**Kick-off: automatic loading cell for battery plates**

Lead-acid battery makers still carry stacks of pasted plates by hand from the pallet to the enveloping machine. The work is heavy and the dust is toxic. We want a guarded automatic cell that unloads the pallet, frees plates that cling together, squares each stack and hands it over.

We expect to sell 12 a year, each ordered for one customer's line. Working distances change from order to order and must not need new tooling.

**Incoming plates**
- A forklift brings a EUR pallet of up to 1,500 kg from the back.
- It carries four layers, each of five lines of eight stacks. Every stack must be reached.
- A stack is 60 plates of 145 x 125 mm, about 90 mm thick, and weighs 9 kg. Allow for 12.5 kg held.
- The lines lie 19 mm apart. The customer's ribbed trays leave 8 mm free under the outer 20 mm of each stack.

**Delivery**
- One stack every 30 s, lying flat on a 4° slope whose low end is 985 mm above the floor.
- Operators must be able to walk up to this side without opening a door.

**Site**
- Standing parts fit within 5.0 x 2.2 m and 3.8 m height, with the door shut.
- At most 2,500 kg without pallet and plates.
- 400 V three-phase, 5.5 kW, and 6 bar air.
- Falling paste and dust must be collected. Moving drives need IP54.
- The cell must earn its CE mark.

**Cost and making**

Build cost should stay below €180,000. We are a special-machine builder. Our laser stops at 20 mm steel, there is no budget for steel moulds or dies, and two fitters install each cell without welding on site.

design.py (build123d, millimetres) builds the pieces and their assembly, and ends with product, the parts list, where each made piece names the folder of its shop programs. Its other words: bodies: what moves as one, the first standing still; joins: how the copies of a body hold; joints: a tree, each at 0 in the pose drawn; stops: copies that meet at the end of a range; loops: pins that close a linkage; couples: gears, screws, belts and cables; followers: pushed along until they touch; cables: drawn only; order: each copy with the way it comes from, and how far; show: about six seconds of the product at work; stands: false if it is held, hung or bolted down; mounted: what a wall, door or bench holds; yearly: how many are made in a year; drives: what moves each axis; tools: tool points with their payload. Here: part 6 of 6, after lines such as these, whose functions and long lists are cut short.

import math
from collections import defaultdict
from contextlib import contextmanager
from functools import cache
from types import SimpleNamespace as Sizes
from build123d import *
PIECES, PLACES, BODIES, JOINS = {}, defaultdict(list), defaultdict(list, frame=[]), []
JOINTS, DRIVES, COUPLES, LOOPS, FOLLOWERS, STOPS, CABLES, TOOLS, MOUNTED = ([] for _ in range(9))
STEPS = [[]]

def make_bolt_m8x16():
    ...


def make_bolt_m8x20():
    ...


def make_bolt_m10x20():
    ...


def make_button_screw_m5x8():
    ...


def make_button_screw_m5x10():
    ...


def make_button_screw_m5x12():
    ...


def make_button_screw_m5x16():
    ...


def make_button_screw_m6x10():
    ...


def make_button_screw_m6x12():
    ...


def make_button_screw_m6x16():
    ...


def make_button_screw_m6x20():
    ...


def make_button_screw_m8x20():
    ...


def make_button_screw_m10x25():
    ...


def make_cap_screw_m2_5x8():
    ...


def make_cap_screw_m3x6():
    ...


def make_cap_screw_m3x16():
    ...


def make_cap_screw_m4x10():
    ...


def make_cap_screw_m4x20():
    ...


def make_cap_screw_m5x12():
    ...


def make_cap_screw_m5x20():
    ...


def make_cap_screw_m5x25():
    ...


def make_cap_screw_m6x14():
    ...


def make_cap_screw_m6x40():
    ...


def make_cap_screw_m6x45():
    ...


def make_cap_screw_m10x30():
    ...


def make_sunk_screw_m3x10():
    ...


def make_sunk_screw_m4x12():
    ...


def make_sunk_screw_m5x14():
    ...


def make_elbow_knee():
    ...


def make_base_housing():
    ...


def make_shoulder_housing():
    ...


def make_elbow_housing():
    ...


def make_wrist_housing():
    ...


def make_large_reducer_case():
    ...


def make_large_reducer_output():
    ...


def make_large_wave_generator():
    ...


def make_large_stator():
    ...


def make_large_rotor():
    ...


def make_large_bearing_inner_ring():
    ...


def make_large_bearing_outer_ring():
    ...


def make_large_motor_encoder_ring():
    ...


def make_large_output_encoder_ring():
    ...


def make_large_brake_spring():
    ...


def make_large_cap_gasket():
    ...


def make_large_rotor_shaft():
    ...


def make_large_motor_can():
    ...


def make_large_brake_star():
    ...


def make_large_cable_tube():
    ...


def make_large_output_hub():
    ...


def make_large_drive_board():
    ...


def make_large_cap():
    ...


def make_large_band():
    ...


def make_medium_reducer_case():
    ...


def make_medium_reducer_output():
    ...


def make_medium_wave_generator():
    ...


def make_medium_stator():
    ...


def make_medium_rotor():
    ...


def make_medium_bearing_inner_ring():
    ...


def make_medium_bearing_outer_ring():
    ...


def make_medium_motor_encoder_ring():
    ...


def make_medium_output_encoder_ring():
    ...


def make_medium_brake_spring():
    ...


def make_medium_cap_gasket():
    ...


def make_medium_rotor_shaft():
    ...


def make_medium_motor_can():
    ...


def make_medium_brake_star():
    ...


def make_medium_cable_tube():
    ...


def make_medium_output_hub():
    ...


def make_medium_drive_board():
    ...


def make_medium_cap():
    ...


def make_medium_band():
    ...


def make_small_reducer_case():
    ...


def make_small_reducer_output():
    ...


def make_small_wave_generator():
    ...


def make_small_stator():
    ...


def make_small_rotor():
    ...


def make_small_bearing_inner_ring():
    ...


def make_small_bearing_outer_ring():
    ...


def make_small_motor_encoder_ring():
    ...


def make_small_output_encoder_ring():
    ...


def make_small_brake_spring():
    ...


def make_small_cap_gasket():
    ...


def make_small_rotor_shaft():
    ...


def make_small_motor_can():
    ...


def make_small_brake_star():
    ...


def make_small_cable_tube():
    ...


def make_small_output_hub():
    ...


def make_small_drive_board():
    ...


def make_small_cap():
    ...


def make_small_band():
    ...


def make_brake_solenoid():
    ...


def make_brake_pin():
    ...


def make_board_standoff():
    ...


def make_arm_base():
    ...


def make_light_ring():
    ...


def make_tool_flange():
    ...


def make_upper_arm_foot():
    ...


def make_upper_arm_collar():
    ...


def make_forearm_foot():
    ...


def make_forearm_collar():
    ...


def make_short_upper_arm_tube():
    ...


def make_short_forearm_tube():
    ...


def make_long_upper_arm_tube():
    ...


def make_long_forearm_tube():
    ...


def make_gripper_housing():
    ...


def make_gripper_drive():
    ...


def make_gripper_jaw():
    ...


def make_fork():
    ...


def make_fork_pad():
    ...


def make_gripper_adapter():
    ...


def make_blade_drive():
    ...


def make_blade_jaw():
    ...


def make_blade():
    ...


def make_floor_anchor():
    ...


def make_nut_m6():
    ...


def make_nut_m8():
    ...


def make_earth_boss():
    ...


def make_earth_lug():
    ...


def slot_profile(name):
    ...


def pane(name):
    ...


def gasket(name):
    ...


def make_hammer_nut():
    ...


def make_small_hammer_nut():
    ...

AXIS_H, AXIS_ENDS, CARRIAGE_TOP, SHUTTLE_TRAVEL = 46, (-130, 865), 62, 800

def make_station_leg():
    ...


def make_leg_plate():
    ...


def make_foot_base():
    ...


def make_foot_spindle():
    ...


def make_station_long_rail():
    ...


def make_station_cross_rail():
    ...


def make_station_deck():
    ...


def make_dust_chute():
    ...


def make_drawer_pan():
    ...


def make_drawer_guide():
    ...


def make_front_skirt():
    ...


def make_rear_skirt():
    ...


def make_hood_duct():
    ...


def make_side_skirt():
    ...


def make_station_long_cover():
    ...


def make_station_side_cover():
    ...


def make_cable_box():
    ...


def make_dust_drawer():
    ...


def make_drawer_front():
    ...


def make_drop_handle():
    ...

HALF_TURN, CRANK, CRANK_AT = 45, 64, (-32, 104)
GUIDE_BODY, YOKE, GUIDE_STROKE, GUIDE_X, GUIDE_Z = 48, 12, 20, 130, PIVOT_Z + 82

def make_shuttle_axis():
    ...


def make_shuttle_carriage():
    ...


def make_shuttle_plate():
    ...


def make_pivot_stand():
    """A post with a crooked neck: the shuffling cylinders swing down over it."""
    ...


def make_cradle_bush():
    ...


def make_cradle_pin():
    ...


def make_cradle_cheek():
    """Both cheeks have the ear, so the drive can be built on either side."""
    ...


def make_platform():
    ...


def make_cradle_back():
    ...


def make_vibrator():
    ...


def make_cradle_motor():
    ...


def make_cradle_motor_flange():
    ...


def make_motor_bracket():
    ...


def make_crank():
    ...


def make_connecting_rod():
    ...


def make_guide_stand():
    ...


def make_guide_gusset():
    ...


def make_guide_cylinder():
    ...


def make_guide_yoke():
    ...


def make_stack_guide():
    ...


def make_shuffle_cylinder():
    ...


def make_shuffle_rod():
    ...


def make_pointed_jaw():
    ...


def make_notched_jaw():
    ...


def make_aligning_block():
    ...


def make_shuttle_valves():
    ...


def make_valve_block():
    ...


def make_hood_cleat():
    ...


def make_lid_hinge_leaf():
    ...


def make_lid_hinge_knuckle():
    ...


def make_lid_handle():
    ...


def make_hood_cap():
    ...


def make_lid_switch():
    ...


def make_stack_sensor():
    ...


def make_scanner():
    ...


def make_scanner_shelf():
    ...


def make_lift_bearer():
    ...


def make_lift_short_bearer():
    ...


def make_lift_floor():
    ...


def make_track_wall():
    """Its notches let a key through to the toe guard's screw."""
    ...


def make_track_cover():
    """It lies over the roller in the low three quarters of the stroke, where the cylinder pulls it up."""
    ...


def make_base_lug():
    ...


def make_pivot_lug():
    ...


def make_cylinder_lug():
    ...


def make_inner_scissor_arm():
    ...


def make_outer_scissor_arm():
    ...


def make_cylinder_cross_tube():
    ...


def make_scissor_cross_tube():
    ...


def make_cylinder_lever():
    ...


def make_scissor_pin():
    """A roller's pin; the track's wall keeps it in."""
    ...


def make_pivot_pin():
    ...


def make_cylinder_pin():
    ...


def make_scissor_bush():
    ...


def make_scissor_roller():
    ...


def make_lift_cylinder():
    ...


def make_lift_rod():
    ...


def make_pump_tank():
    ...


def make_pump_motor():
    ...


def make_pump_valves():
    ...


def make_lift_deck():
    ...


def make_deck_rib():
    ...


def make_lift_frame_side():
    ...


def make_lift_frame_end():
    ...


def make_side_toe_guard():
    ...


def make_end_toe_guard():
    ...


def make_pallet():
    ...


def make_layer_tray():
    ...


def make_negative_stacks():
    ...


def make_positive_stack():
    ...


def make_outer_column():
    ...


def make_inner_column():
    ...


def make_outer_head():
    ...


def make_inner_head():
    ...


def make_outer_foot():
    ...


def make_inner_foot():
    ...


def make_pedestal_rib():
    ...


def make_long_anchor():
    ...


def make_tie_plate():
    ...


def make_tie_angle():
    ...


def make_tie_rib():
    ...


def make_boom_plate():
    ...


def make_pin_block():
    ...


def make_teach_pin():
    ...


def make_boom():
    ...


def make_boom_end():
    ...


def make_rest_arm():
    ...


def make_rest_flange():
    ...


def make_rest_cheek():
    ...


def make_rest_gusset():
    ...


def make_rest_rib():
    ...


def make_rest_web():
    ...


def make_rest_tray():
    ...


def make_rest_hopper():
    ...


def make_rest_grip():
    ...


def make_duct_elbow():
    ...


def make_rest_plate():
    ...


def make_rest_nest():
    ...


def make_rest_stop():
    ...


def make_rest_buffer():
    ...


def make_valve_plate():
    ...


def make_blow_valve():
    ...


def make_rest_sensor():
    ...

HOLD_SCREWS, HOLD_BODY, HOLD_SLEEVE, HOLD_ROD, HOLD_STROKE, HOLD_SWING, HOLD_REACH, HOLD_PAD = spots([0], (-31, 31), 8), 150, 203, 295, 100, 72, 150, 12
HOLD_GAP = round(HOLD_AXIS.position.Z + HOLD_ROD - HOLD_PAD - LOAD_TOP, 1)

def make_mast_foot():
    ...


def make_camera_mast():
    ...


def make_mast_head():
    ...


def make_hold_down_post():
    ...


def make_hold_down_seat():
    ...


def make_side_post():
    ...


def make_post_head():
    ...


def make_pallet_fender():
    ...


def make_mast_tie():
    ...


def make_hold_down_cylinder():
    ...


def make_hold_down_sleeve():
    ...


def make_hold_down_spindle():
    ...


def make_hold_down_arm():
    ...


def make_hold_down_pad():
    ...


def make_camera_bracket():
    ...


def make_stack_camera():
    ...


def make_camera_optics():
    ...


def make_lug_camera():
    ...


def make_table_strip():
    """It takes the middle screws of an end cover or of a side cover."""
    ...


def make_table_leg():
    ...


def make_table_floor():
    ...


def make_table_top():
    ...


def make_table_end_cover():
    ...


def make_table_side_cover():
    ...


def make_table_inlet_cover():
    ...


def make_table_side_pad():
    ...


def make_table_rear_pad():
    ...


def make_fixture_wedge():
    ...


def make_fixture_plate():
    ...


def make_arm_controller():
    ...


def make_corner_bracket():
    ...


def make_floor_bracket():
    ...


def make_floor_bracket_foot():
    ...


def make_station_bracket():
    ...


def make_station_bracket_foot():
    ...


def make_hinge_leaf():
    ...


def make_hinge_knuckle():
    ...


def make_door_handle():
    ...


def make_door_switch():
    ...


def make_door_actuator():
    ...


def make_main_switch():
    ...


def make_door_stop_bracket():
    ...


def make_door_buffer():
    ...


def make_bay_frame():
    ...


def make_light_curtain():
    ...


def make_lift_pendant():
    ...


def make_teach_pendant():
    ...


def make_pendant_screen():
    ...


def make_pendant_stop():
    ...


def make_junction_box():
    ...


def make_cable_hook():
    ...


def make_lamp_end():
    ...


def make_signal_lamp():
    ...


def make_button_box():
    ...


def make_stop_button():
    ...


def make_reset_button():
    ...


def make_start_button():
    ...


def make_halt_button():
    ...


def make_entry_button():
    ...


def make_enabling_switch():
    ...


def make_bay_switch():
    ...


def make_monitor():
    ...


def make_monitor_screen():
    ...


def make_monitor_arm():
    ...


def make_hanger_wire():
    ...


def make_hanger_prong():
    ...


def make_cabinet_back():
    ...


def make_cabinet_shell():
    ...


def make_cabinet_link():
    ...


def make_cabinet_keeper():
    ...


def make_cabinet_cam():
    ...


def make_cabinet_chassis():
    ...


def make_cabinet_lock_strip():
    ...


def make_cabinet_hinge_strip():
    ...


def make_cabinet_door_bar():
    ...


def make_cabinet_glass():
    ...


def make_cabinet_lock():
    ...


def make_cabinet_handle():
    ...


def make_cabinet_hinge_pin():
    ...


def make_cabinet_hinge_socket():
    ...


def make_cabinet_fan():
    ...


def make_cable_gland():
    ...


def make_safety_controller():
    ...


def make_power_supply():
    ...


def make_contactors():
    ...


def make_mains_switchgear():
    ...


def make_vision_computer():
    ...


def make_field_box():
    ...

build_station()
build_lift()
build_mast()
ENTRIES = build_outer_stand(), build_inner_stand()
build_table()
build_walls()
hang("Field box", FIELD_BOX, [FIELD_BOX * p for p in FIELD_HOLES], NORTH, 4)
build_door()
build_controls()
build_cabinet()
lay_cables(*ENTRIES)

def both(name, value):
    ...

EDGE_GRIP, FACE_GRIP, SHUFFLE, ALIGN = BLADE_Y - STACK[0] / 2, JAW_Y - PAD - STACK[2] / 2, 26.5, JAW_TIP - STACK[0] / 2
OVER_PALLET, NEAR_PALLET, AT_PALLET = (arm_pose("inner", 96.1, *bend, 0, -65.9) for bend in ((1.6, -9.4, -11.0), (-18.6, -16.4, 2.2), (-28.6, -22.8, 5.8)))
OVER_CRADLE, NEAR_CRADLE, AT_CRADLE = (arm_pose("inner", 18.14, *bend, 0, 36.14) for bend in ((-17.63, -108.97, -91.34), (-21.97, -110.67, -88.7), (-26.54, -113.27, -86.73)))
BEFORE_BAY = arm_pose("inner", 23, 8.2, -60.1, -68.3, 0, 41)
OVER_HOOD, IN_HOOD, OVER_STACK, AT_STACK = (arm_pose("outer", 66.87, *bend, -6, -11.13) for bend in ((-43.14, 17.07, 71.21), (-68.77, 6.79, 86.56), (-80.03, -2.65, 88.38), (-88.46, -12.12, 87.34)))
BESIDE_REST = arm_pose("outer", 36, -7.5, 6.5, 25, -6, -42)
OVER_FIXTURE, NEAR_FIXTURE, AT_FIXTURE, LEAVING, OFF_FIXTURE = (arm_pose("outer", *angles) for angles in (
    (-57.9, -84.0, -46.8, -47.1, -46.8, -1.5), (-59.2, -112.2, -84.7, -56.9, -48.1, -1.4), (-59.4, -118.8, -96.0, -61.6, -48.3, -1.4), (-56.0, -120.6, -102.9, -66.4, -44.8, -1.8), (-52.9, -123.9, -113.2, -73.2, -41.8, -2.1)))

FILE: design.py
SHOW = [{"move": move, "seconds": seconds} for seconds, move in (
    (0.7, {"shuttle": SHUTTLE_TRAVEL, "crank": -HALF_TURN, "hold-down": -HOLD_GAP, **OVER_PALLET}),
    (0.15, NEAR_PALLET),
    (0.15, AT_PALLET),
    (0.1, both("inner jaw", EDGE_GRIP)),
    (0.15, NEAR_PALLET),
    (0.15, OVER_PALLET),
    (0.6, BEFORE_BAY),
    (0.35, {**OVER_CRADLE, **BESIDE_REST}),
    (0.1, NEAR_CRADLE),
    (0.1, AT_CRADLE),
    (0.1, both("inner jaw", 0)),
    (0.1, NEAR_CRADLE),
    (0.1, OVER_CRADLE),
    (0.7, {"shuttle": 0, "hold-down": 40, **BEFORE_BAY, **OVER_HOOD}),
    (0.4, {"crank": HALF_TURN, "hold-down swing": -HOLD_SWING}),
    (0.4, {"lift": 40, "guide": GUIDE_STROKE - 1, **both("first shuffle", SHUFFLE)}),  # the lift moves while both arms stand still, to stay within the supply's power
    (0.2, {**both("first shuffle", 0), **both("second shuffle", SHUFFLE)}),
    (0.2, {**both("second shuffle", 0), **both("align", ALIGN), **IN_HOOD}),
    (0.15, {**both("align", 0), **OVER_STACK}),
    (0.15, AT_STACK),
    (0.1, both("outer jaw", FACE_GRIP)),
    (0.15, {"guide": 0, **OVER_STACK}),
    (0.1, IN_HOOD),
    (0.2, OVER_HOOD),
    (0.4, BESIDE_REST),
    (0.7, OVER_FIXTURE),
    (0.25, NEAR_FIXTURE),
    (0.1, AT_FIXTURE),
    (0.1, both("outer jaw", 0)),
    (0.1, LEAVING),
    (0.15, OFF_FIXTURE),
)]

EXTRA = {
    "carries": [{"on": ["Lift deck-1"], "newtons": 15000}],
    "spec": {"size": [4500, 1890, 3430], "grams": 2000000, "volts": 400, "watts": 5500},
}


# ---------------------------------------------------------------- profiles, panes and gaskets, each to its cut list

@cache
def make_hood_lower_post():
    return slot_profile("Hood lower post")


@cache
def make_hood_tall_post():
    return slot_profile("Hood tall post")


@cache
def make_hood_long_rail():
    return slot_profile("Hood long rail")


@cache
def make_hood_cross_rail():
    return slot_profile("Hood cross rail")


@cache
def make_hood_lower_long_pane():
    return pane("Hood lower long pane")


@cache
def make_hood_lower_side_pane():
    return pane("Hood lower side pane")


@cache
def make_roof_long_rail():
    return slot_profile("Roof long rail")


@cache
def make_roof_short_rail():
    return slot_profile("Roof short rail")


@cache
def make_roof_front_pane():
    return pane("Roof front pane")


@cache
def make_roof_rear_pane():
    return pane("Roof rear pane")


@cache
def make_lid_long_rail():
    return slot_profile("Lid long rail")


@cache
def make_lid_post():
    return slot_profile("Lid post")


@cache
def make_lid_long_pane():
    return pane("Lid long pane")


@cache
def make_lid_side_pane():
    return pane("Lid side pane")


@cache
def make_camera_beam():
    return slot_profile("Camera beam")


@cache
def make_table_end_rail():
    return slot_profile("Table end rail")


@cache
def make_table_side_rail():
    return slot_profile("Table side rail")


@cache
def make_fixture_beam():
    return slot_profile("Fixture beam")


@cache
def make_fixture_post():
    return slot_profile("Fixture post")


@cache
def make_fixture_cross_rail():
    return slot_profile("Fixture cross rail")


@cache
def make_fixture_runner():
    return slot_profile("Fixture runner")


@cache
def make_front_post():
    return slot_profile("Front post")


@cache
def make_rear_corner_post():
    return slot_profile("Rear corner post")


@cache
def make_middle_post():
    return slot_profile("Middle post")


@cache
def make_rear_post():
    return slot_profile("Rear post")


@cache
def make_bay_post():
    return slot_profile("Bay post")


@cache
def make_left_rail():
    return slot_profile("Left rail")


@cache
def make_left_lower_pane():
    return pane("Left lower pane")


@cache
def make_left_lower_pane_gasket():
    return gasket("Left lower pane gasket")


@cache
def make_left_upper_pane():
    return pane("Left upper pane")


@cache
def make_left_upper_pane_gasket():
    return gasket("Left upper pane gasket")


@cache
def make_left_panel():
    return pane("Left panel")


@cache
def make_bay_tie():
    return slot_profile("Bay tie")


@cache
def make_short_rail():
    return slot_profile("Short rail")


@cache
def make_bay_front_lower_pane():
    return pane("Bay front lower pane")


@cache
def make_bay_front_upper_pane():
    return pane("Bay front upper pane")


@cache
def make_bay_front_upper_pane_gasket():
    return gasket("Bay front upper pane gasket")


@cache
def make_short_panel():
    return pane("Short panel")


@cache
def make_bay_long_rail():
    return slot_profile("Bay long rail")


@cache
def make_bay_left_pane():
    return pane("Bay left pane")


@cache
def make_bay_left_pane_gasket():
    return gasket("Bay left pane gasket")


@cache
def make_bay_left_panel():
    return pane("Bay left panel")


@cache
def make_bay_left_panel_gasket():
    return gasket("Bay left panel gasket")


@cache
def make_bay_rear_pane():
    return pane("Bay rear pane")


@cache
def make_rear_long_rail():
    return slot_profile("Rear long rail")


@cache
def make_rear_wide_pane():
    return pane("Rear wide pane")


@cache
def make_rear_wide_panel():
    return pane("Rear wide panel")


@cache
def make_rear_narrow_pane():
    return pane("Rear narrow pane")


@cache
def make_right_rail():
    return slot_profile("Right rail")


@cache
def make_right_pane():
    return pane("Right pane")


@cache
def make_right_panel():
    return pane("Right panel")


@cache
def make_lintel():
    return slot_profile("Lintel")


@cache
def make_door_post():
    return slot_profile("Door post")


@cache
def make_side_panel():
    return pane("Side panel")


@cache
def make_side_panel_gasket():
    return gasket("Side panel gasket")


@cache
def make_sill():
    return slot_profile("Sill")


@cache
def make_front_panel():
    return pane("Front panel")


@cache
def make_front_panel_gasket():
    return gasket("Front panel gasket")


@cache
def make_front_rail():
    return slot_profile("Front rail")


@cache
def make_door_stile():
    return slot_profile("Door stile")


@cache
def make_door_rail():
    return slot_profile("Door rail")


@cache
def make_door_lower_pane():
    return pane("Door lower pane")


@cache
def make_door_lower_pane_gasket():
    return gasket("Door lower pane gasket")


@cache
def make_door_panel():
    return pane("Door panel")


@cache
def make_door_panel_gasket():
    return gasket("Door panel gasket")


@cache
def make_door_lock_rail():
    return slot_profile("Door lock rail")


@cache
def make_door_main_pane():
    return pane("Door main pane")


@cache
def make_door_main_pane_gasket():
    return gasket("Door main pane gasket")


@cache
def make_door_top_pane():
    return pane("Door top pane")


@cache
def make_door_top_pane_gasket():
    return gasket("Door top pane gasket")


if __name__ == "__main__":
    assembly = Compound(children=[
        *[at * make_station_deck() for at in PLACES["Station deck"]],  # Station deck
        *[at * make_station_leg() for at in PLACES["Station leg"]],  # Station leg
        *[at * make_station_long_rail() for at in PLACES["Station long rail"]],  # Station long rail
        *[at * make_station_cross_rail() for at in PLACES["Station cross rail"]],  # Station cross rail
        *[at * make_dust_chute() for at in PLACES["Dust chute"]],  # Dust chute
        *[at * make_earth_boss() for at in PLACES["Earth boss"]],  # Earth boss
        *[at * make_earth_lug() for at in PLACES["Earth lug"]],  # Earth lug
        *[at * make_button_screw_m6x10() for at in PLACES["Button screw M6x10"]],  # Button screw M6x10
        *[at * make_drawer_pan() for at in PLACES["Drawer pan"]],  # Drawer pan
        *[at * make_drawer_guide() for at in PLACES["Drawer guide"]],  # Drawer guide
        *[at * make_leg_plate() for at in PLACES["Leg plate"]],  # Leg plate
        *[at * make_front_skirt() for at in PLACES["Front skirt"]],  # Front skirt
        *[at * make_side_skirt() for at in PLACES["Side skirt"]],  # Side skirt
        *[at * make_rear_skirt() for at in PLACES["Rear skirt"]],  # Rear skirt
        *[at * make_hood_duct() for at in PLACES["Hood duct"]],  # Hood duct
        *[at * make_foot_spindle() for at in PLACES["Foot spindle"]],  # Foot spindle
        *[at * make_foot_base() for at in PLACES["Foot base"]],  # Foot base
        *[at * make_scanner_shelf() for at in PLACES["Scanner shelf"]],  # Scanner shelf
        *[at * make_button_screw_m5x8() for at in PLACES["Button screw M5x8"]],  # Button screw M5x8
        *[at * make_station_long_cover() for at in PLACES["Station long cover"]],  # Station long cover
        *[at * make_button_screw_m5x10() for at in PLACES["Button screw M5x10"]],  # Button screw M5x10
        *[at * make_station_side_cover() for at in PLACES["Station side cover"]],  # Station side cover
        *[at * make_cable_box() for at in PLACES["Cable box"]],  # Cable box
        *[at * make_scanner() for at in PLACES["Scanner"]],  # Scanner
        *[at * make_button_screw_m5x12() for at in PLACES["Button screw M5x12"]],  # Button screw M5x12
        *[at * make_dust_drawer() for at in PLACES["Dust drawer"]],  # Dust drawer
        *[at * make_drawer_front() for at in PLACES["Drawer front"]],  # Drawer front
        *[at * make_drop_handle() for at in PLACES["Drop handle"]],  # Drop handle
        *[at * make_shuttle_axis() for at in PLACES["Shuttle axis"]],  # Shuttle axis
        *[at * make_shuttle_carriage() for at in PLACES["Shuttle carriage"]],  # Shuttle carriage
        *[at * make_bolt_m8x16() for at in PLACES["Bolt M8x16"]],  # Bolt M8x16
        *[at * make_shuttle_plate() for at in PLACES["Shuttle plate"]],  # Shuttle plate
        *[at * make_motor_bracket() for at in PLACES["Motor bracket"]],  # Motor bracket
        *[at * make_cradle_motor() for at in PLACES["Cradle motor"]],  # Cradle motor
        *[at * make_cradle_motor_flange() for at in PLACES["Cradle motor flange"]],  # Cradle motor flange
        *[at * make_cap_screw_m5x20() for at in PLACES["Cap screw M5x20"]],  # Cap screw M5x20
        *[at * make_crank() for at in PLACES["Crank"]],  # Crank
        *[at * make_button_screw_m5x16() for at in PLACES["Button screw M5x16"]],  # Button screw M5x16
        *[at * make_pivot_stand() for at in PLACES["Pivot stand"]],  # Pivot stand
        *[at * make_cradle_bush() for at in PLACES["Cradle bush"]],  # Cradle bush
        *[at * make_guide_stand() for at in PLACES["Guide stand"]],  # Guide stand
        *[at * make_guide_gusset() for at in PLACES["Guide gusset"]],  # Guide gusset
        *[at * make_button_screw_m6x20() for at in PLACES["Button screw M6x20"]],  # Button screw M6x20
        *[at * make_shuttle_valves() for at in PLACES["Shuttle valves"]],  # Shuttle valves
        *[at * make_guide_cylinder() for at in PLACES["Guide cylinder"]],  # Guide cylinder
        *[at * make_guide_yoke() for at in PLACES["Guide yoke"]],  # Guide yoke
        *[at * make_stack_guide() for at in PLACES["Stack guide"]],  # Stack guide
        *[at * make_sunk_screw_m5x14() for at in PLACES["Sunk screw M5x14"]],  # Sunk screw M5x14
        *[at * make_platform() for at in PLACES["Platform"]],  # Platform
        *[at * make_cradle_cheek() for at in PLACES["Cradle cheek"]],  # Cradle cheek
        *[at * make_cradle_back() for at in PLACES["Cradle back"]],  # Cradle back

        *[at * make_vibrator() for at in PLACES["Vibrator"]],  # Vibrator
        *[at * make_shuffle_cylinder() for at in PLACES["Shuffle cylinder"]],  # Shuffle cylinder
        *[at * make_shuffle_rod() for at in PLACES["Shuffle rod"]],  # Shuffle rod
        *[at * make_aligning_block() for at in PLACES["Aligning block"]],  # Aligning block
        *[at * make_cap_screw_m5x12() for at in PLACES["Cap screw M5x12"]],  # Cap screw M5x12
        *[at * make_pointed_jaw() for at in PLACES["Pointed jaw"]],  # Pointed jaw
        *[at * make_notched_jaw() for at in PLACES["Notched jaw"]],  # Notched jaw
        *[at * make_cradle_pin() for at in PLACES["Cradle pin"]],  # Cradle pin
        *[at * make_connecting_rod() for at in PLACES["Connecting rod"]],  # Connecting rod
        *[at * make_valve_block() for at in PLACES["Valve block"]],  # Valve block
        *[at * make_hood_lower_post() for at in PLACES["Hood lower post"]],  # Hood lower post
        *[at * make_hood_tall_post() for at in PLACES["Hood tall post"]],  # Hood tall post
        *[at * make_hood_long_rail() for at in PLACES["Hood long rail"]],  # Hood long rail
        *[at * make_button_screw_m6x16() for at in PLACES["Button screw M6x16"]],  # Button screw M6x16
        *[at * make_hood_cross_rail() for at in PLACES["Hood cross rail"]],  # Hood cross rail
        *[at * make_hood_lower_long_pane() for at in PLACES["Hood lower long pane"]],  # Hood lower long pane
        *[at * make_hood_lower_side_pane() for at in PLACES["Hood lower side pane"]],  # Hood lower side pane
        *[at * make_hood_cap() for at in PLACES["Hood cap"]],  # Hood cap
        *[at * make_small_hammer_nut() for at in PLACES["Small hammer nut"]],  # Small hammer nut
        *[at * make_hood_cleat() for at in PLACES["Hood cleat"]],  # Hood cleat
        *[at * make_lid_switch() for at in PLACES["Lid switch"]],  # Lid switch
        *[at * make_stack_sensor() for at in PLACES["Stack sensor"]],  # Stack sensor
        *[at * make_roof_long_rail() for at in PLACES["Roof long rail"]],  # Roof long rail
        *[at * make_roof_short_rail() for at in PLACES["Roof short rail"]],  # Roof short rail
        *[at * make_roof_front_pane() for at in PLACES["Roof front pane"]],  # Roof front pane
        *[at * make_roof_rear_pane() for at in PLACES["Roof rear pane"]],  # Roof rear pane
        *[at * make_lid_long_rail() for at in PLACES["Lid long rail"]],  # Lid long rail
        *[at * make_lid_post() for at in PLACES["Lid post"]],  # Lid post
        *[at * make_lid_long_pane() for at in PLACES["Lid long pane"]],  # Lid long pane
        *[at * make_lid_side_pane() for at in PLACES["Lid side pane"]],  # Lid side pane
        *[at * make_lid_handle() for at in PLACES["Lid handle"]],  # Lid handle
        *[at * make_lid_hinge_leaf() for at in PLACES["Lid hinge leaf"]],  # Lid hinge leaf
        *[at * make_lid_hinge_knuckle() for at in PLACES["Lid hinge knuckle"]],  # Lid hinge knuckle
        *[at * make_lift_floor() for at in PLACES["Lift floor"]],  # Lift floor
        *[at * make_lift_short_bearer() for at in PLACES["Lift short bearer"]],  # Lift short bearer
        *[at * make_lift_bearer() for at in PLACES["Lift bearer"]],  # Lift bearer
        *[at * make_floor_bracket_foot() for at in PLACES["Floor bracket foot"]],  # Floor bracket foot
        *[at * make_base_lug() for at in PLACES["Base lug"]],  # Base lug
        *[at * make_cylinder_lug() for at in PLACES["Cylinder lug"]],  # Cylinder lug
        *[at * make_track_wall() for at in PLACES["Track wall"]],  # Track wall
        *[at * make_lift_frame_side() for at in PLACES["Lift frame side"]],  # Lift frame side
        *[at * make_lift_frame_end() for at in PLACES["Lift frame end"]],  # Lift frame end
        *[at * make_floor_anchor() for at in PLACES["Floor anchor"]],  # Floor anchor
        *[at * make_cylinder_cross_tube() for at in PLACES["Cylinder cross tube"]],  # Cylinder cross tube
        *[at * make_cylinder_lever() for at in PLACES["Cylinder lever"]],  # Cylinder lever
        *[at * make_inner_scissor_arm() for at in PLACES["Inner scissor arm"]],  # Inner scissor arm
        *[at * make_scissor_bush() for at in PLACES["Scissor bush"]],  # Scissor bush
        *[at * make_scissor_cross_tube() for at in PLACES["Scissor cross tube"]],  # Scissor cross tube
        *[at * make_outer_scissor_arm() for at in PLACES["Outer scissor arm"]],  # Outer scissor arm
        *[at * make_pivot_pin() for at in PLACES["Pivot pin"]],  # Pivot pin
        *[at * make_scissor_roller() for at in PLACES["Scissor roller"]],  # Scissor roller
        *[at * make_scissor_pin() for at in PLACES["Scissor pin"]],  # Scissor pin
        *[at * make_lift_cylinder() for at in PLACES["Lift cylinder"]],  # Lift cylinder
        *[at * make_lift_rod() for at in PLACES["Lift rod"]],  # Lift rod
        *[at * make_cylinder_pin() for at in PLACES["Cylinder pin"]],  # Cylinder pin
        *[at * make_lift_deck() for at in PLACES["Lift deck"]],  # Lift deck
        *[at * make_pivot_lug() for at in PLACES["Pivot lug"]],  # Pivot lug
        *[at * make_deck_rib() for at in PLACES["Deck rib"]],  # Deck rib
        *[at * make_side_toe_guard() for at in PLACES["Side toe guard"]],  # Side toe guard
        *[at * make_end_toe_guard() for at in PLACES["End toe guard"]],  # End toe guard
        *[at * make_track_cover() for at in PLACES["Track cover"]],  # Track cover
        *[at * make_button_screw_m8x20() for at in PLACES["Button screw M8x20"]],  # Button screw M8x20
        *[at * make_pump_tank() for at in PLACES["Pump tank"]],  # Pump tank
        *[at * make_pump_motor() for at in PLACES["Pump motor"]],  # Pump motor
        *[at * make_pump_valves() for at in PLACES["Pump valves"]],  # Pump valves
        *[at * make_pallet() for at in PLACES["Pallet"]],  # Pallet
        *[at * make_layer_tray() for at in PLACES["Layer tray"]],  # Layer tray
        *[at * make_negative_stacks() for at in PLACES["Negative stacks"]],  # Negative stacks
        *[at * make_mast_foot() for at in PLACES["Mast foot"]],  # Mast foot
        *[at * make_camera_mast() for at in PLACES["Camera mast"]],  # Camera mast
        *[at * make_hold_down_post() for at in PLACES["Hold-down post"]],  # Hold-down post
        *[at * make_side_post() for at in PLACES["Side post"]],  # Side post
        *[at * make_mast_head() for at in PLACES["Mast head"]],  # Mast head
        *[at * make_hold_down_seat() for at in PLACES["Hold-down seat"]],  # Hold-down seat
        *[at * make_post_head() for at in PLACES["Post head"]],  # Post head
        *[at * make_pallet_fender() for at in PLACES["Pallet fender"]],  # Pallet fender
        *[at * make_long_anchor() for at in PLACES["Long anchor"]],  # Long anchor
        *[at * make_mast_tie() for at in PLACES["Mast tie"]],  # Mast tie
        *[at * make_button_screw_m6x12() for at in PLACES["Button screw M6x12"]],  # Button screw M6x12
        *[at * make_hold_down_cylinder() for at in PLACES["Hold-down cylinder"]],  # Hold-down cylinder
        *[at * make_hold_down_sleeve() for at in PLACES["Hold-down sleeve"]],  # Hold-down sleeve
        *[at * make_hold_down_spindle() for at in PLACES["Hold-down spindle"]],  # Hold-down spindle
        *[at * make_hold_down_arm() for at in PLACES["Hold-down arm"]],  # Hold-down arm
        *[at * make_hold_down_pad() for at in PLACES["Hold-down pad"]],  # Hold-down pad
        *[at * make_camera_beam() for at in PLACES["Camera beam"]],  # Camera beam
        *[at * make_hammer_nut() for at in PLACES["Hammer nut"]],  # Hammer nut
        *[at * make_lug_camera() for at in PLACES["Lug camera"]],  # Lug camera
        *[at * make_camera_bracket() for at in PLACES["Camera bracket"]],  # Camera bracket
        *[at * make_stack_camera() for at in PLACES["Stack camera"]],  # Stack camera
        *[at * make_camera_optics() for at in PLACES["Camera optics"]],  # Camera optics
        *[at * make_tie_angle() for at in PLACES["Tie angle"]],  # Tie angle
        *[at * make_bolt_m8x20() for at in PLACES["Bolt M8x20"]],  # Bolt M8x20
        *[at * make_outer_foot() for at in PLACES["Outer foot"]],  # Outer foot
        *[at * make_outer_column() for at in PLACES["Outer column"]],  # Outer column
        *[at * make_pedestal_rib() for at in PLACES["Pedestal rib"]],  # Pedestal rib
        *[at * make_outer_head() for at in PLACES["Outer head"]],  # Outer head
        *[at * make_rest_arm() for at in PLACES["Rest arm"]],  # Rest arm
        *[at * make_rest_flange() for at in PLACES["Rest flange"]],  # Rest flange
        *[at * make_tie_plate() for at in PLACES["Tie plate"]],  # Tie plate
        *[at * make_tie_rib() for at in PLACES["Tie rib"]],  # Tie rib
        *[at * make_bolt_m10x20() for at in PLACES["Bolt M10x20"]],  # Bolt M10x20
        *[at * make_boom_plate() for at in PLACES["Boom plate"]],  # Boom plate
        *[at * make_boom() for at in PLACES["Boom"]],  # Boom
        *[at * make_boom_end() for at in PLACES["Boom end"]],  # Boom end
        *[at * make_pin_block() for at in PLACES["Pin block"]],  # Pin block
        *[at * make_teach_pin() for at in PLACES["Teach pin"]],  # Teach pin
        *[at * make_valve_plate() for at in PLACES["Valve plate"]],  # Valve plate
        *[at * make_blow_valve() for at in PLACES["Blow valve"]],  # Blow valve
        *[at * make_rest_sensor() for at in PLACES["Rest sensor"]],  # Rest sensor
        *[at * make_rest_cheek() for at in PLACES["Rest cheek"]],  # Rest cheek
        *[at * make_rest_gusset() for at in PLACES["Rest gusset"]],  # Rest gusset
        *[at * make_rest_rib() for at in PLACES["Rest rib"]],  # Rest rib
        *[at * make_rest_web() for at in PLACES["Rest web"]],  # Rest web
        *[at * make_rest_tray() for at in PLACES["Rest tray"]],  # Rest tray
        *[at * make_rest_hopper() for at in PLACES["Rest hopper"]],  # Rest hopper
        *[at * make_duct_elbow() for at in PLACES["Duct elbow"]],  # Duct elbow
        *[at * make_nut_m6() for at in PLACES["Nut M6"]],  # Nut M6
        *[at * make_rest_plate() for at in PLACES["Rest plate"]],  # Rest plate
        *[at * make_rest_nest() for at in PLACES["Rest nest"]],  # Rest nest
        *[at * make_rest_stop() for at in PLACES["Rest stop"]],  # Rest stop
        *[at * make_rest_buffer() for at in PLACES["Rest buffer"]],  # Rest buffer
        *[at * make_rest_grip() for at in PLACES["Rest grip"]],  # Rest grip
        *[at * make_positive_stack() for at in PLACES["Positive stack"]],  # Positive stack
        *[at * make_arm_base() for at in PLACES["Arm base"]],  # Arm base
        *[at * make_cap_screw_m10x30() for at in PLACES["Cap screw M10x30"]],  # Cap screw M10x30
        *[at * make_base_housing() for at in PLACES["Base housing"]],  # Base housing
        *[at * make_large_reducer_case() for at in PLACES["Large reducer case"]],  # Large reducer case
        *[at * make_large_reducer_output() for at in PLACES["Large reducer output"]],  # Large reducer output
        *[at * make_large_wave_generator() for at in PLACES["Large wave generator"]],  # Large wave generator
        *[at * make_large_rotor_shaft() for at in PLACES["Large rotor shaft"]],  # Large rotor shaft
        *[at * make_large_rotor() for at in PLACES["Large rotor"]],  # Large rotor
        *[at * make_large_bearing_inner_ring() for at in PLACES["Large bearing inner ring"]],  # Large bearing inner ring
        *[at * make_large_bearing_outer_ring() for at in PLACES["Large bearing outer ring"]],  # Large bearing outer ring
        *[at * make_large_motor_can() for at in PLACES["Large motor can"]],  # Large motor can
        *[at * make_large_stator() for at in PLACES["Large stator"]],  # Large stator
        *[at * make_cap_screw_m4x10() for at in PLACES["Cap screw M4x10"]],  # Cap screw M4x10
        *[at * make_brake_solenoid() for at in PLACES["Brake solenoid"]],  # Brake solenoid
        *[at * make_brake_pin() for at in PLACES["Brake pin"]],  # Brake pin
        *[at * make_large_brake_spring() for at in PLACES["Large brake spring"]],  # Large brake spring
        *[at * make_large_brake_star() for at in PLACES["Large brake star"]],  # Large brake star
        *[at * make_large_motor_encoder_ring() for at in PLACES["Large motor encoder ring"]],  # Large motor encoder ring
        *[at * make_board_standoff() for at in PLACES["Board standoff"]],  # Board standoff
        *[at * make_large_drive_board() for at in PLACES["Large drive board"]],  # Large drive board
        *[at * make_cap_screw_m3x6() for at in PLACES["Cap screw M3x6"]],  # Cap screw M3x6
        *[at * make_cap_screw_m5x25() for at in PLACES["Cap screw M5x25"]],  # Cap screw M5x25
        *[at * make_large_output_hub() for at in PLACES["Large output hub"]],  # Large output hub
        *[at * make_large_cable_tube() for at in PLACES["Large cable tube"]],  # Large cable tube
        *[at * make_large_output_encoder_ring() for at in PLACES["Large output encoder ring"]],  # Large output encoder ring
        *[at * make_cap_screw_m6x14() for at in PLACES["Cap screw M6x14"]],  # Cap screw M6x14
        *[at * make_large_cap_gasket() for at in PLACES["Large cap gasket"]],  # Large cap gasket
        *[at * make_large_cap() for at in PLACES["Large cap"]],  # Large cap
        *[at * make_light_ring() for at in PLACES["Light ring"]],  # Light ring
        *[at * make_shoulder_housing() for at in PLACES["Shoulder housing"]],  # Shoulder housing
        *[at * make_large_band() for at in PLACES["Large band"]],  # Large band
        *[at * make_upper_arm_foot() for at in PLACES["Upper arm foot"]],  # Upper arm foot
        *[at * make_short_upper_arm_tube() for at in PLACES["Short upper arm tube"]],  # Short upper arm tube
        *[at * make_upper_arm_collar() for at in PLACES["Upper arm collar"]],  # Upper arm collar
        *[at * make_elbow_housing() for at in PLACES["Elbow housing"]],  # Elbow housing
        *[at * make_medium_reducer_case() for at in PLACES["Medium reducer case"]],  # Medium reducer case
        *[at * make_medium_reducer_output() for at in PLACES["Medium reducer output"]],  # Medium reducer output
        *[at * make_medium_wave_generator() for at in PLACES["Medium wave generator"]],  # Medium wave generator
        *[at * make_medium_rotor_shaft() for at in PLACES["Medium rotor shaft"]],  # Medium rotor shaft
        *[at * make_medium_rotor() for at in PLACES["Medium rotor"]],  # Medium rotor
        *[at * make_medium_bearing_inner_ring() for at in PLACES["Medium bearing inner ring"]],  # Medium bearing inner ring
        *[at * make_medium_bearing_outer_ring() for at in PLACES["Medium bearing outer ring"]],  # Medium bearing outer ring
        *[at * make_medium_motor_can() for at in PLACES["Medium motor can"]],  # Medium motor can
        *[at * make_medium_stator() for at in PLACES["Medium stator"]],  # Medium stator
        *[at * make_medium_brake_spring() for at in PLACES["Medium brake spring"]],  # Medium brake spring
        *[at * make_medium_brake_star() for at in PLACES["Medium brake star"]],  # Medium brake star
        *[at * make_medium_motor_encoder_ring() for at in PLACES["Medium motor encoder ring"]],  # Medium motor encoder ring
        *[at * make_medium_drive_board() for at in PLACES["Medium drive board"]],  # Medium drive board
        *[at * make_cap_screw_m4x20() for at in PLACES["Cap screw M4x20"]],  # Cap screw M4x20
        *[at * make_medium_output_hub() for at in PLACES["Medium output hub"]],  # Medium output hub
        *[at * make_medium_cable_tube() for at in PLACES["Medium cable tube"]],  # Medium cable tube
        *[at * make_medium_output_encoder_ring() for at in PLACES["Medium output encoder ring"]],  # Medium output encoder ring
        *[at * make_medium_cap_gasket() for at in PLACES["Medium cap gasket"]],  # Medium cap gasket
        *[at * make_medium_cap() for at in PLACES["Medium cap"]],  # Medium cap
        *[at * make_sunk_screw_m4x12() for at in PLACES["Sunk screw M4x12"]],  # Sunk screw M4x12
        *[at * make_medium_band() for at in PLACES["Medium band"]],  # Medium band
        *[at * make_elbow_knee() for at in PLACES["Elbow knee"]],  # Elbow knee
        *[at * make_forearm_foot() for at in PLACES["Forearm foot"]],  # Forearm foot
        *[at * make_short_forearm_tube() for at in PLACES["Short forearm tube"]],  # Short forearm tube
        *[at * make_forearm_collar() for at in PLACES["Forearm collar"]],  # Forearm collar
        *[at * make_wrist_housing() for at in PLACES["Wrist housing"]],  # Wrist housing
        *[at * make_small_reducer_case() for at in PLACES["Small reducer case"]],  # Small reducer case
        *[at * make_small_reducer_output() for at in PLACES["Small reducer output"]],  # Small reducer output
        *[at * make_small_wave_generator() for at in PLACES["Small wave generator"]],  # Small wave generator
        *[at * make_small_rotor_shaft() for at in PLACES["Small rotor shaft"]],  # Small rotor shaft
        *[at * make_small_rotor() for at in PLACES["Small rotor"]],  # Small rotor
        *[at * make_small_bearing_inner_ring() for at in PLACES["Small bearing inner ring"]],  # Small bearing inner ring
        *[at * make_small_bearing_outer_ring() for at in PLACES["Small bearing outer ring"]],  # Small bearing outer ring
        *[at * make_small_motor_can() for at in PLACES["Small motor can"]],  # Small motor can
        *[at * make_small_stator() for at in PLACES["Small stator"]],  # Small stator
        *[at * make_cap_screw_m2_5x8() for at in PLACES["Cap screw M2.5x8"]],  # Cap screw M2.5x8
        *[at * make_small_brake_spring() for at in PLACES["Small brake spring"]],  # Small brake spring
        *[at * make_small_brake_star() for at in PLACES["Small brake star"]],  # Small brake star
        *[at * make_small_motor_encoder_ring() for at in PLACES["Small motor encoder ring"]],  # Small motor encoder ring
        *[at * make_small_drive_board() for at in PLACES["Small drive board"]],  # Small drive board
        *[at * make_cap_screw_m3x16() for at in PLACES["Cap screw M3x16"]],  # Cap screw M3x16
        *[at * make_small_output_hub() for at in PLACES["Small output hub"]],  # Small output hub
        *[at * make_small_cable_tube() for at in PLACES["Small cable tube"]],  # Small cable tube
        *[at * make_small_output_encoder_ring() for at in PLACES["Small output encoder ring"]],  # Small output encoder ring
        *[at * make_small_cap_gasket() for at in PLACES["Small cap gasket"]],  # Small cap gasket
        *[at * make_small_cap() for at in PLACES["Small cap"]],  # Small cap
        *[at * make_sunk_screw_m3x10() for at in PLACES["Sunk screw M3x10"]],  # Sunk screw M3x10
        *[at * make_small_band() for at in PLACES["Small band"]],  # Small band
        *[at * make_tool_flange() for at in PLACES["Tool flange"]],  # Tool flange
        *[at * make_gripper_housing() for at in PLACES["Gripper housing"]],  # Gripper housing
        *[at * make_cap_screw_m6x45() for at in PLACES["Cap screw M6x45"]],  # Cap screw M6x45
        *[at * make_gripper_drive() for at in PLACES["Gripper drive"]],  # Gripper drive
        *[at * make_gripper_jaw() for at in PLACES["Gripper jaw"]],  # Gripper jaw
        *[at * make_fork() for at in PLACES["Fork"]],  # Fork
        *[at * make_fork_pad() for at in PLACES["Fork pad"]],  # Fork pad
        *[at * make_inner_foot() for at in PLACES["Inner foot"]],  # Inner foot
        *[at * make_inner_column() for at in PLACES["Inner column"]],  # Inner column
        *[at * make_inner_head() for at in PLACES["Inner head"]],  # Inner head
        *[at * make_long_upper_arm_tube() for at in PLACES["Long upper arm tube"]],  # Long upper arm tube
        *[at * make_long_forearm_tube() for at in PLACES["Long forearm tube"]],  # Long forearm tube
        *[at * make_gripper_adapter() for at in PLACES["Gripper adapter"]],  # Gripper adapter
        *[at * make_blade_drive() for at in PLACES["Blade drive"]],  # Blade drive
        *[at * make_blade_jaw() for at in PLACES["Blade jaw"]],  # Blade jaw
        *[at * make_blade() for at in PLACES["Blade"]],  # Blade
        *[at * make_table_floor() for at in PLACES["Table floor"]],  # Table floor
        *[at * make_table_leg() for at in PLACES["Table leg"]],  # Table leg
        *[at * make_table_top() for at in PLACES["Table top"]],  # Table top
        *[at * make_table_strip() for at in PLACES["Table strip"]],  # Table strip
        *[at * make_table_rear_pad() for at in PLACES["Table rear pad"]],  # Table rear pad
        *[at * make_table_side_pad() for at in PLACES["Table side pad"]],  # Table side pad
        *[at * make_fixture_wedge() for at in PLACES["Fixture wedge"]],  # Fixture wedge
        *[at * make_fixture_plate() for at in PLACES["Fixture plate"]],  # Fixture plate
        *[at * make_table_end_rail() for at in PLACES["Table end rail"]],  # Table end rail
        *[at * make_table_side_rail() for at in PLACES["Table side rail"]],  # Table side rail
        *[at * make_button_screw_m10x25() for at in PLACES["Button screw M10x25"]],  # Button screw M10x25
        *[at * make_fixture_beam() for at in PLACES["Fixture beam"]],  # Fixture beam
        *[at * make_fixture_post() for at in PLACES["Fixture post"]],  # Fixture post
        *[at * make_fixture_cross_rail() for at in PLACES["Fixture cross rail"]],  # Fixture cross rail
        *[at * make_cap_screw_m6x40() for at in PLACES["Cap screw M6x40"]],  # Cap screw M6x40
        *[at * make_corner_bracket() for at in PLACES["Corner bracket"]],  # Corner bracket
        *[at * make_fixture_runner() for at in PLACES["Fixture runner"]],  # Fixture runner
        *[at * make_arm_controller() for at in PLACES["Arm controller"]],  # Arm controller
        *[at * make_table_end_cover() for at in PLACES["Table end cover"]],  # Table end cover
        *[at * make_table_side_cover() for at in PLACES["Table side cover"]],  # Table side cover
        *[at * make_table_inlet_cover() for at in PLACES["Table inlet cover"]],  # Table inlet cover
        *[at * make_front_post() for at in PLACES["Front post"]],  # Front post
        *[at * make_rear_corner_post() for at in PLACES["Rear corner post"]],  # Rear corner post
        *[at * make_middle_post() for at in PLACES["Middle post"]],  # Middle post
        *[at * make_rear_post() for at in PLACES["Rear post"]],  # Rear post
        *[at * make_bay_post() for at in PLACES["Bay post"]],  # Bay post
        *[at * make_floor_bracket() for at in PLACES["Floor bracket"]],  # Floor bracket
        *[at * make_bay_switch() for at in PLACES["Bay switch"]],  # Bay switch
        *[at * make_main_switch() for at in PLACES["Main switch"]],  # Main switch
        *[at * make_left_rail() for at in PLACES["Left rail"]],  # Left rail
        *[at * make_left_lower_pane() for at in PLACES["Left lower pane"]],  # Left lower pane
        *[at * make_left_lower_pane_gasket() for at in PLACES["Left lower pane gasket"]],  # Left lower pane gasket
        *[at * make_left_upper_pane() for at in PLACES["Left upper pane"]],  # Left upper pane
        *[at * make_left_upper_pane_gasket() for at in PLACES["Left upper pane gasket"]],  # Left upper pane gasket
        *[at * make_left_panel() for at in PLACES["Left panel"]],  # Left panel
        *[at * make_bay_tie() for at in PLACES["Bay tie"]],  # Bay tie
        *[at * make_short_rail() for at in PLACES["Short rail"]],  # Short rail
        *[at * make_bay_front_lower_pane() for at in PLACES["Bay front lower pane"]],  # Bay front lower pane
        *[at * make_bay_front_upper_pane() for at in PLACES["Bay front upper pane"]],  # Bay front upper pane
        *[at * make_bay_front_upper_pane_gasket() for at in PLACES["Bay front upper pane gasket"]],  # Bay front upper pane gasket
        *[at * make_short_panel() for at in PLACES["Short panel"]],  # Short panel
        *[at * make_bay_long_rail() for at in PLACES["Bay long rail"]],  # Bay long rail
        *[at * make_bay_left_pane() for at in PLACES["Bay left pane"]],  # Bay left pane
        *[at * make_bay_left_pane_gasket() for at in PLACES["Bay left pane gasket"]],  # Bay left pane gasket
        *[at * make_bay_left_panel() for at in PLACES["Bay left panel"]],  # Bay left panel
        *[at * make_bay_left_panel_gasket() for at in PLACES["Bay left panel gasket"]],  # Bay left panel gasket
        *[at * make_bay_rear_pane() for at in PLACES["Bay rear pane"]],  # Bay rear pane
        *[at * make_rear_long_rail() for at in PLACES["Rear long rail"]],  # Rear long rail
        *[at * make_rear_wide_pane() for at in PLACES["Rear wide pane"]],  # Rear wide pane
        *[at * make_rear_wide_panel() for at in PLACES["Rear wide panel"]],  # Rear wide panel
        *[at * make_rear_narrow_pane() for at in PLACES["Rear narrow pane"]],  # Rear narrow pane
        *[at * make_right_rail() for at in PLACES["Right rail"]],  # Right rail
        *[at * make_right_pane() for at in PLACES["Right pane"]],  # Right pane
        *[at * make_right_panel() for at in PLACES["Right panel"]],  # Right panel
        *[at * make_lintel() for at in PLACES["Lintel"]],  # Lintel
        *[at * make_door_post() for at in PLACES["Door post"]],  # Door post
        *[at * make_side_panel() for at in PLACES["Side panel"]],  # Side panel
        *[at * make_side_panel_gasket() for at in PLACES["Side panel gasket"]],  # Side panel gasket
        *[at * make_sill() for at in PLACES["Sill"]],  # Sill
        *[at * make_front_panel() for at in PLACES["Front panel"]],  # Front panel
        *[at * make_front_panel_gasket() for at in PLACES["Front panel gasket"]],  # Front panel gasket
        *[at * make_front_rail() for at in PLACES["Front rail"]],  # Front rail
        *[at * make_station_bracket() for at in PLACES["Station bracket"]],  # Station bracket
        *[at * make_station_bracket_foot() for at in PLACES["Station bracket foot"]],  # Station bracket foot
        *[at * make_bay_frame() for at in PLACES["Bay frame"]],  # Bay frame
        *[at * make_light_curtain() for at in PLACES["Light curtain"]],  # Light curtain
        *[at * make_field_box() for at in PLACES["Field box"]],  # Field box
        *[at * make_door_switch() for at in PLACES["Door switch"]],  # Door switch
        *[at * make_door_stile() for at in PLACES["Door stile"]],  # Door stile
        *[at * make_door_rail() for at in PLACES["Door rail"]],  # Door rail
        *[at * make_door_lower_pane() for at in PLACES["Door lower pane"]],  # Door lower pane
        *[at * make_door_lower_pane_gasket() for at in PLACES["Door lower pane gasket"]],  # Door lower pane gasket
        *[at * make_door_panel() for at in PLACES["Door panel"]],  # Door panel
        *[at * make_door_panel_gasket() for at in PLACES["Door panel gasket"]],  # Door panel gasket
        *[at * make_door_lock_rail() for at in PLACES["Door lock rail"]],  # Door lock rail
        *[at * make_door_main_pane() for at in PLACES["Door main pane"]],  # Door main pane
        *[at * make_door_main_pane_gasket() for at in PLACES["Door main pane gasket"]],  # Door main pane gasket
        *[at * make_door_top_pane() for at in PLACES["Door top pane"]],  # Door top pane
        *[at * make_door_top_pane_gasket() for at in PLACES["Door top pane gasket"]],  # Door top pane gasket
        *[at * make_door_handle() for at in PLACES["Door handle"]],  # Door handle
        *[at * make_door_actuator() for at in PLACES["Door actuator"]],  # Door actuator
        *[at * make_hinge_leaf() for at in PLACES["Hinge leaf"]],  # Hinge leaf
        *[at * make_hinge_knuckle() for at in PLACES["Hinge knuckle"]],  # Hinge knuckle
        *[at * make_door_stop_bracket() for at in PLACES["Door stop bracket"]],  # Door stop bracket
        *[at * make_door_buffer() for at in PLACES["Door buffer"]],  # Door buffer
        *[at * make_nut_m8() for at in PLACES["Nut M8"]],  # Nut M8
        *[at * make_signal_lamp() for at in PLACES["Signal lamp"]],  # Signal lamp
        *[at * make_lamp_end() for at in PLACES["Lamp end"]],  # Lamp end
        *[at * make_button_box() for at in PLACES["Button box"]],  # Button box
        *[at * make_stop_button() for at in PLACES["Stop button"]],  # Stop button
        *[at * make_reset_button() for at in PLACES["Reset button"]],  # Reset button
        *[at * make_start_button() for at in PLACES["Start button"]],  # Start button
        *[at * make_halt_button() for at in PLACES["Halt button"]],  # Halt button
        *[at * make_entry_button() for at in PLACES["Entry button"]],  # Entry button
        *[at * make_enabling_switch() for at in PLACES["Enabling switch"]],  # Enabling switch
        *[at * make_monitor_arm() for at in PLACES["Monitor arm"]],  # Monitor arm
        *[at * make_monitor() for at in PLACES["Monitor"]],  # Monitor
        *[at * make_monitor_screen() for at in PLACES["Monitor screen"]],  # Monitor screen
        *[at * make_hanger_wire() for at in PLACES["Hanger wire"]],  # Hanger wire
        *[at * make_hanger_prong() for at in PLACES["Hanger prong"]],  # Hanger prong
        *[at * make_lift_pendant() for at in PLACES["Lift pendant"]],  # Lift pendant
        *[at * make_pendant_screen() for at in PLACES["Pendant screen"]],  # Pendant screen
        *[at * make_pendant_stop() for at in PLACES["Pendant stop"]],  # Pendant stop
        *[at * make_teach_pendant() for at in PLACES["Teach pendant"]],  # Teach pendant
        *[at * make_junction_box() for at in PLACES["Junction box"]],  # Junction box
        *[at * make_cable_hook() for at in PLACES["Cable hook"]],  # Cable hook
        *[at * make_cabinet_back() for at in PLACES["Cabinet back"]],  # Cabinet back
        *[at * make_cabinet_chassis() for at in PLACES["Cabinet chassis"]],  # Cabinet chassis
        *[at * make_cabinet_link() for at in PLACES["Cabinet link"]],  # Cabinet link
        *[at * make_cabinet_shell() for at in PLACES["Cabinet shell"]],  # Cabinet shell
        *[at * make_cabinet_keeper() for at in PLACES["Cabinet keeper"]],  # Cabinet keeper
        *[at * make_cabinet_hinge_pin() for at in PLACES["Cabinet hinge pin"]],  # Cabinet hinge pin
        *[at * make_cabinet_fan() for at in PLACES["Cabinet fan"]],  # Cabinet fan
        *[at * make_cable_gland() for at in PLACES["Cable gland"]],  # Cable gland
        *[at * make_safety_controller() for at in PLACES["Safety controller"]],  # Safety controller
        *[at * make_power_supply() for at in PLACES["Power supply"]],  # Power supply
        *[at * make_contactors() for at in PLACES["Contactors"]],  # Contactors
        *[at * make_mains_switchgear() for at in PLACES["Mains switchgear"]],  # Mains switchgear

        *[at * make_vision_computer() for at in PLACES["Vision computer"]],  # Vision computer
        *[at * make_cabinet_lock_strip() for at in PLACES["Cabinet lock strip"]],  # Cabinet lock strip
        *[at * make_cabinet_door_bar() for at in PLACES["Cabinet door bar"]],  # Cabinet door bar
        *[at * make_cabinet_hinge_strip() for at in PLACES["Cabinet hinge strip"]],  # Cabinet hinge strip
        *[at * make_cabinet_hinge_socket() for at in PLACES["Cabinet hinge socket"]],  # Cabinet hinge socket
        *[at * make_cabinet_glass() for at in PLACES["Cabinet glass"]],  # Cabinet glass
        *[at * make_cabinet_lock() for at in PLACES["Cabinet lock"]],  # Cabinet lock
        *[at * make_cabinet_handle() for at in PLACES["Cabinet handle"]],  # Cabinet handle
        *[at * make_cabinet_cam() for at in PLACES["Cabinet cam"]],  # Cabinet cam
    ])

product = {
    "name": "Automatic loading cell for battery plates",
    "yearly": 12,
    "pieces": {name: PIECES[name] for name in PLACES},
    "bodies": BODIES,
    "joins": JOINS,
    "joints": JOINTS,
    "stops": STOPS,
    "loops": LOOPS,
    "followers": FOLLOWERS,
    "couples": COUPLES,
    "drives": DRIVES,
    "tools": TOOLS,
    # Supply: 400 V three-phase with neutral and earth, 25 A, through the main switch and the breakers; 6 bar air to the valve block.
    # 400 V: two safety contactors in series feed the field box (12 mm cable), and from its terminals the shuttle drive (2 A) and both arm controllers (230 V, 8 A each).
    #   The pump motor (3.5 A) has three cores of its own in that cable, from its starter behind the contactors.
    # 48 V, 30 A: each arm controller feeds its six drive boards, board to board, with RS-485 in the same cable. Each board has a three-phase bridge for its motor (red leads),
    #   which gives 18, 10 or 6 A for the rated torque, and 25, 20 or 9 A for two seconds for the peak; base and shoulder weaken their field above 80 degrees a second, the elbow above 105.
    #   It has a switch for its brake solenoid, and the sensors of both encoder rings. The first board feeds the light ring. The last cable feeds the gripper (1 A).
    # 24 V, 20 A: safety controller, contactor coils, computer, cameras, monitor, cabinet fans (one blows in, one out), and the field box, which serves lamp, buttons, enabling switch,
    #   door switch, bay switch, light curtain, low scanner, lift valves and valve block; that serves both lid switches, the stack sensors and the blow-off valves with their sensor.
    #   Its trailing cable feeds the valves on the shuttle, and from them the cradle motor (4 A, drive built in). Boom scanner and pendants go to the arm controllers.
    # Any stop button, scanner, light curtain, door or lid switch halts the arms, then drops both contactors and the air dump valve; the brakes fall in, and the grippers stay shut.
    # Earth: cabinet, its door, enclosure, camera column, lift, both pedestals, station and table each have a point and a wire of their own.
    "cables": CABLES,
    "order": [{"put": STEPS[0][0]["put"]} if "put" in STEPS[0][0] else STEPS[0][0], *STEPS[0][1:]],
    "show": SHOW,
    "stands": False,
    "mounted": MOUNTED,  # the station's levelling feet only stand on the floor, and its bracket anchors it
    **EXTRA,
}
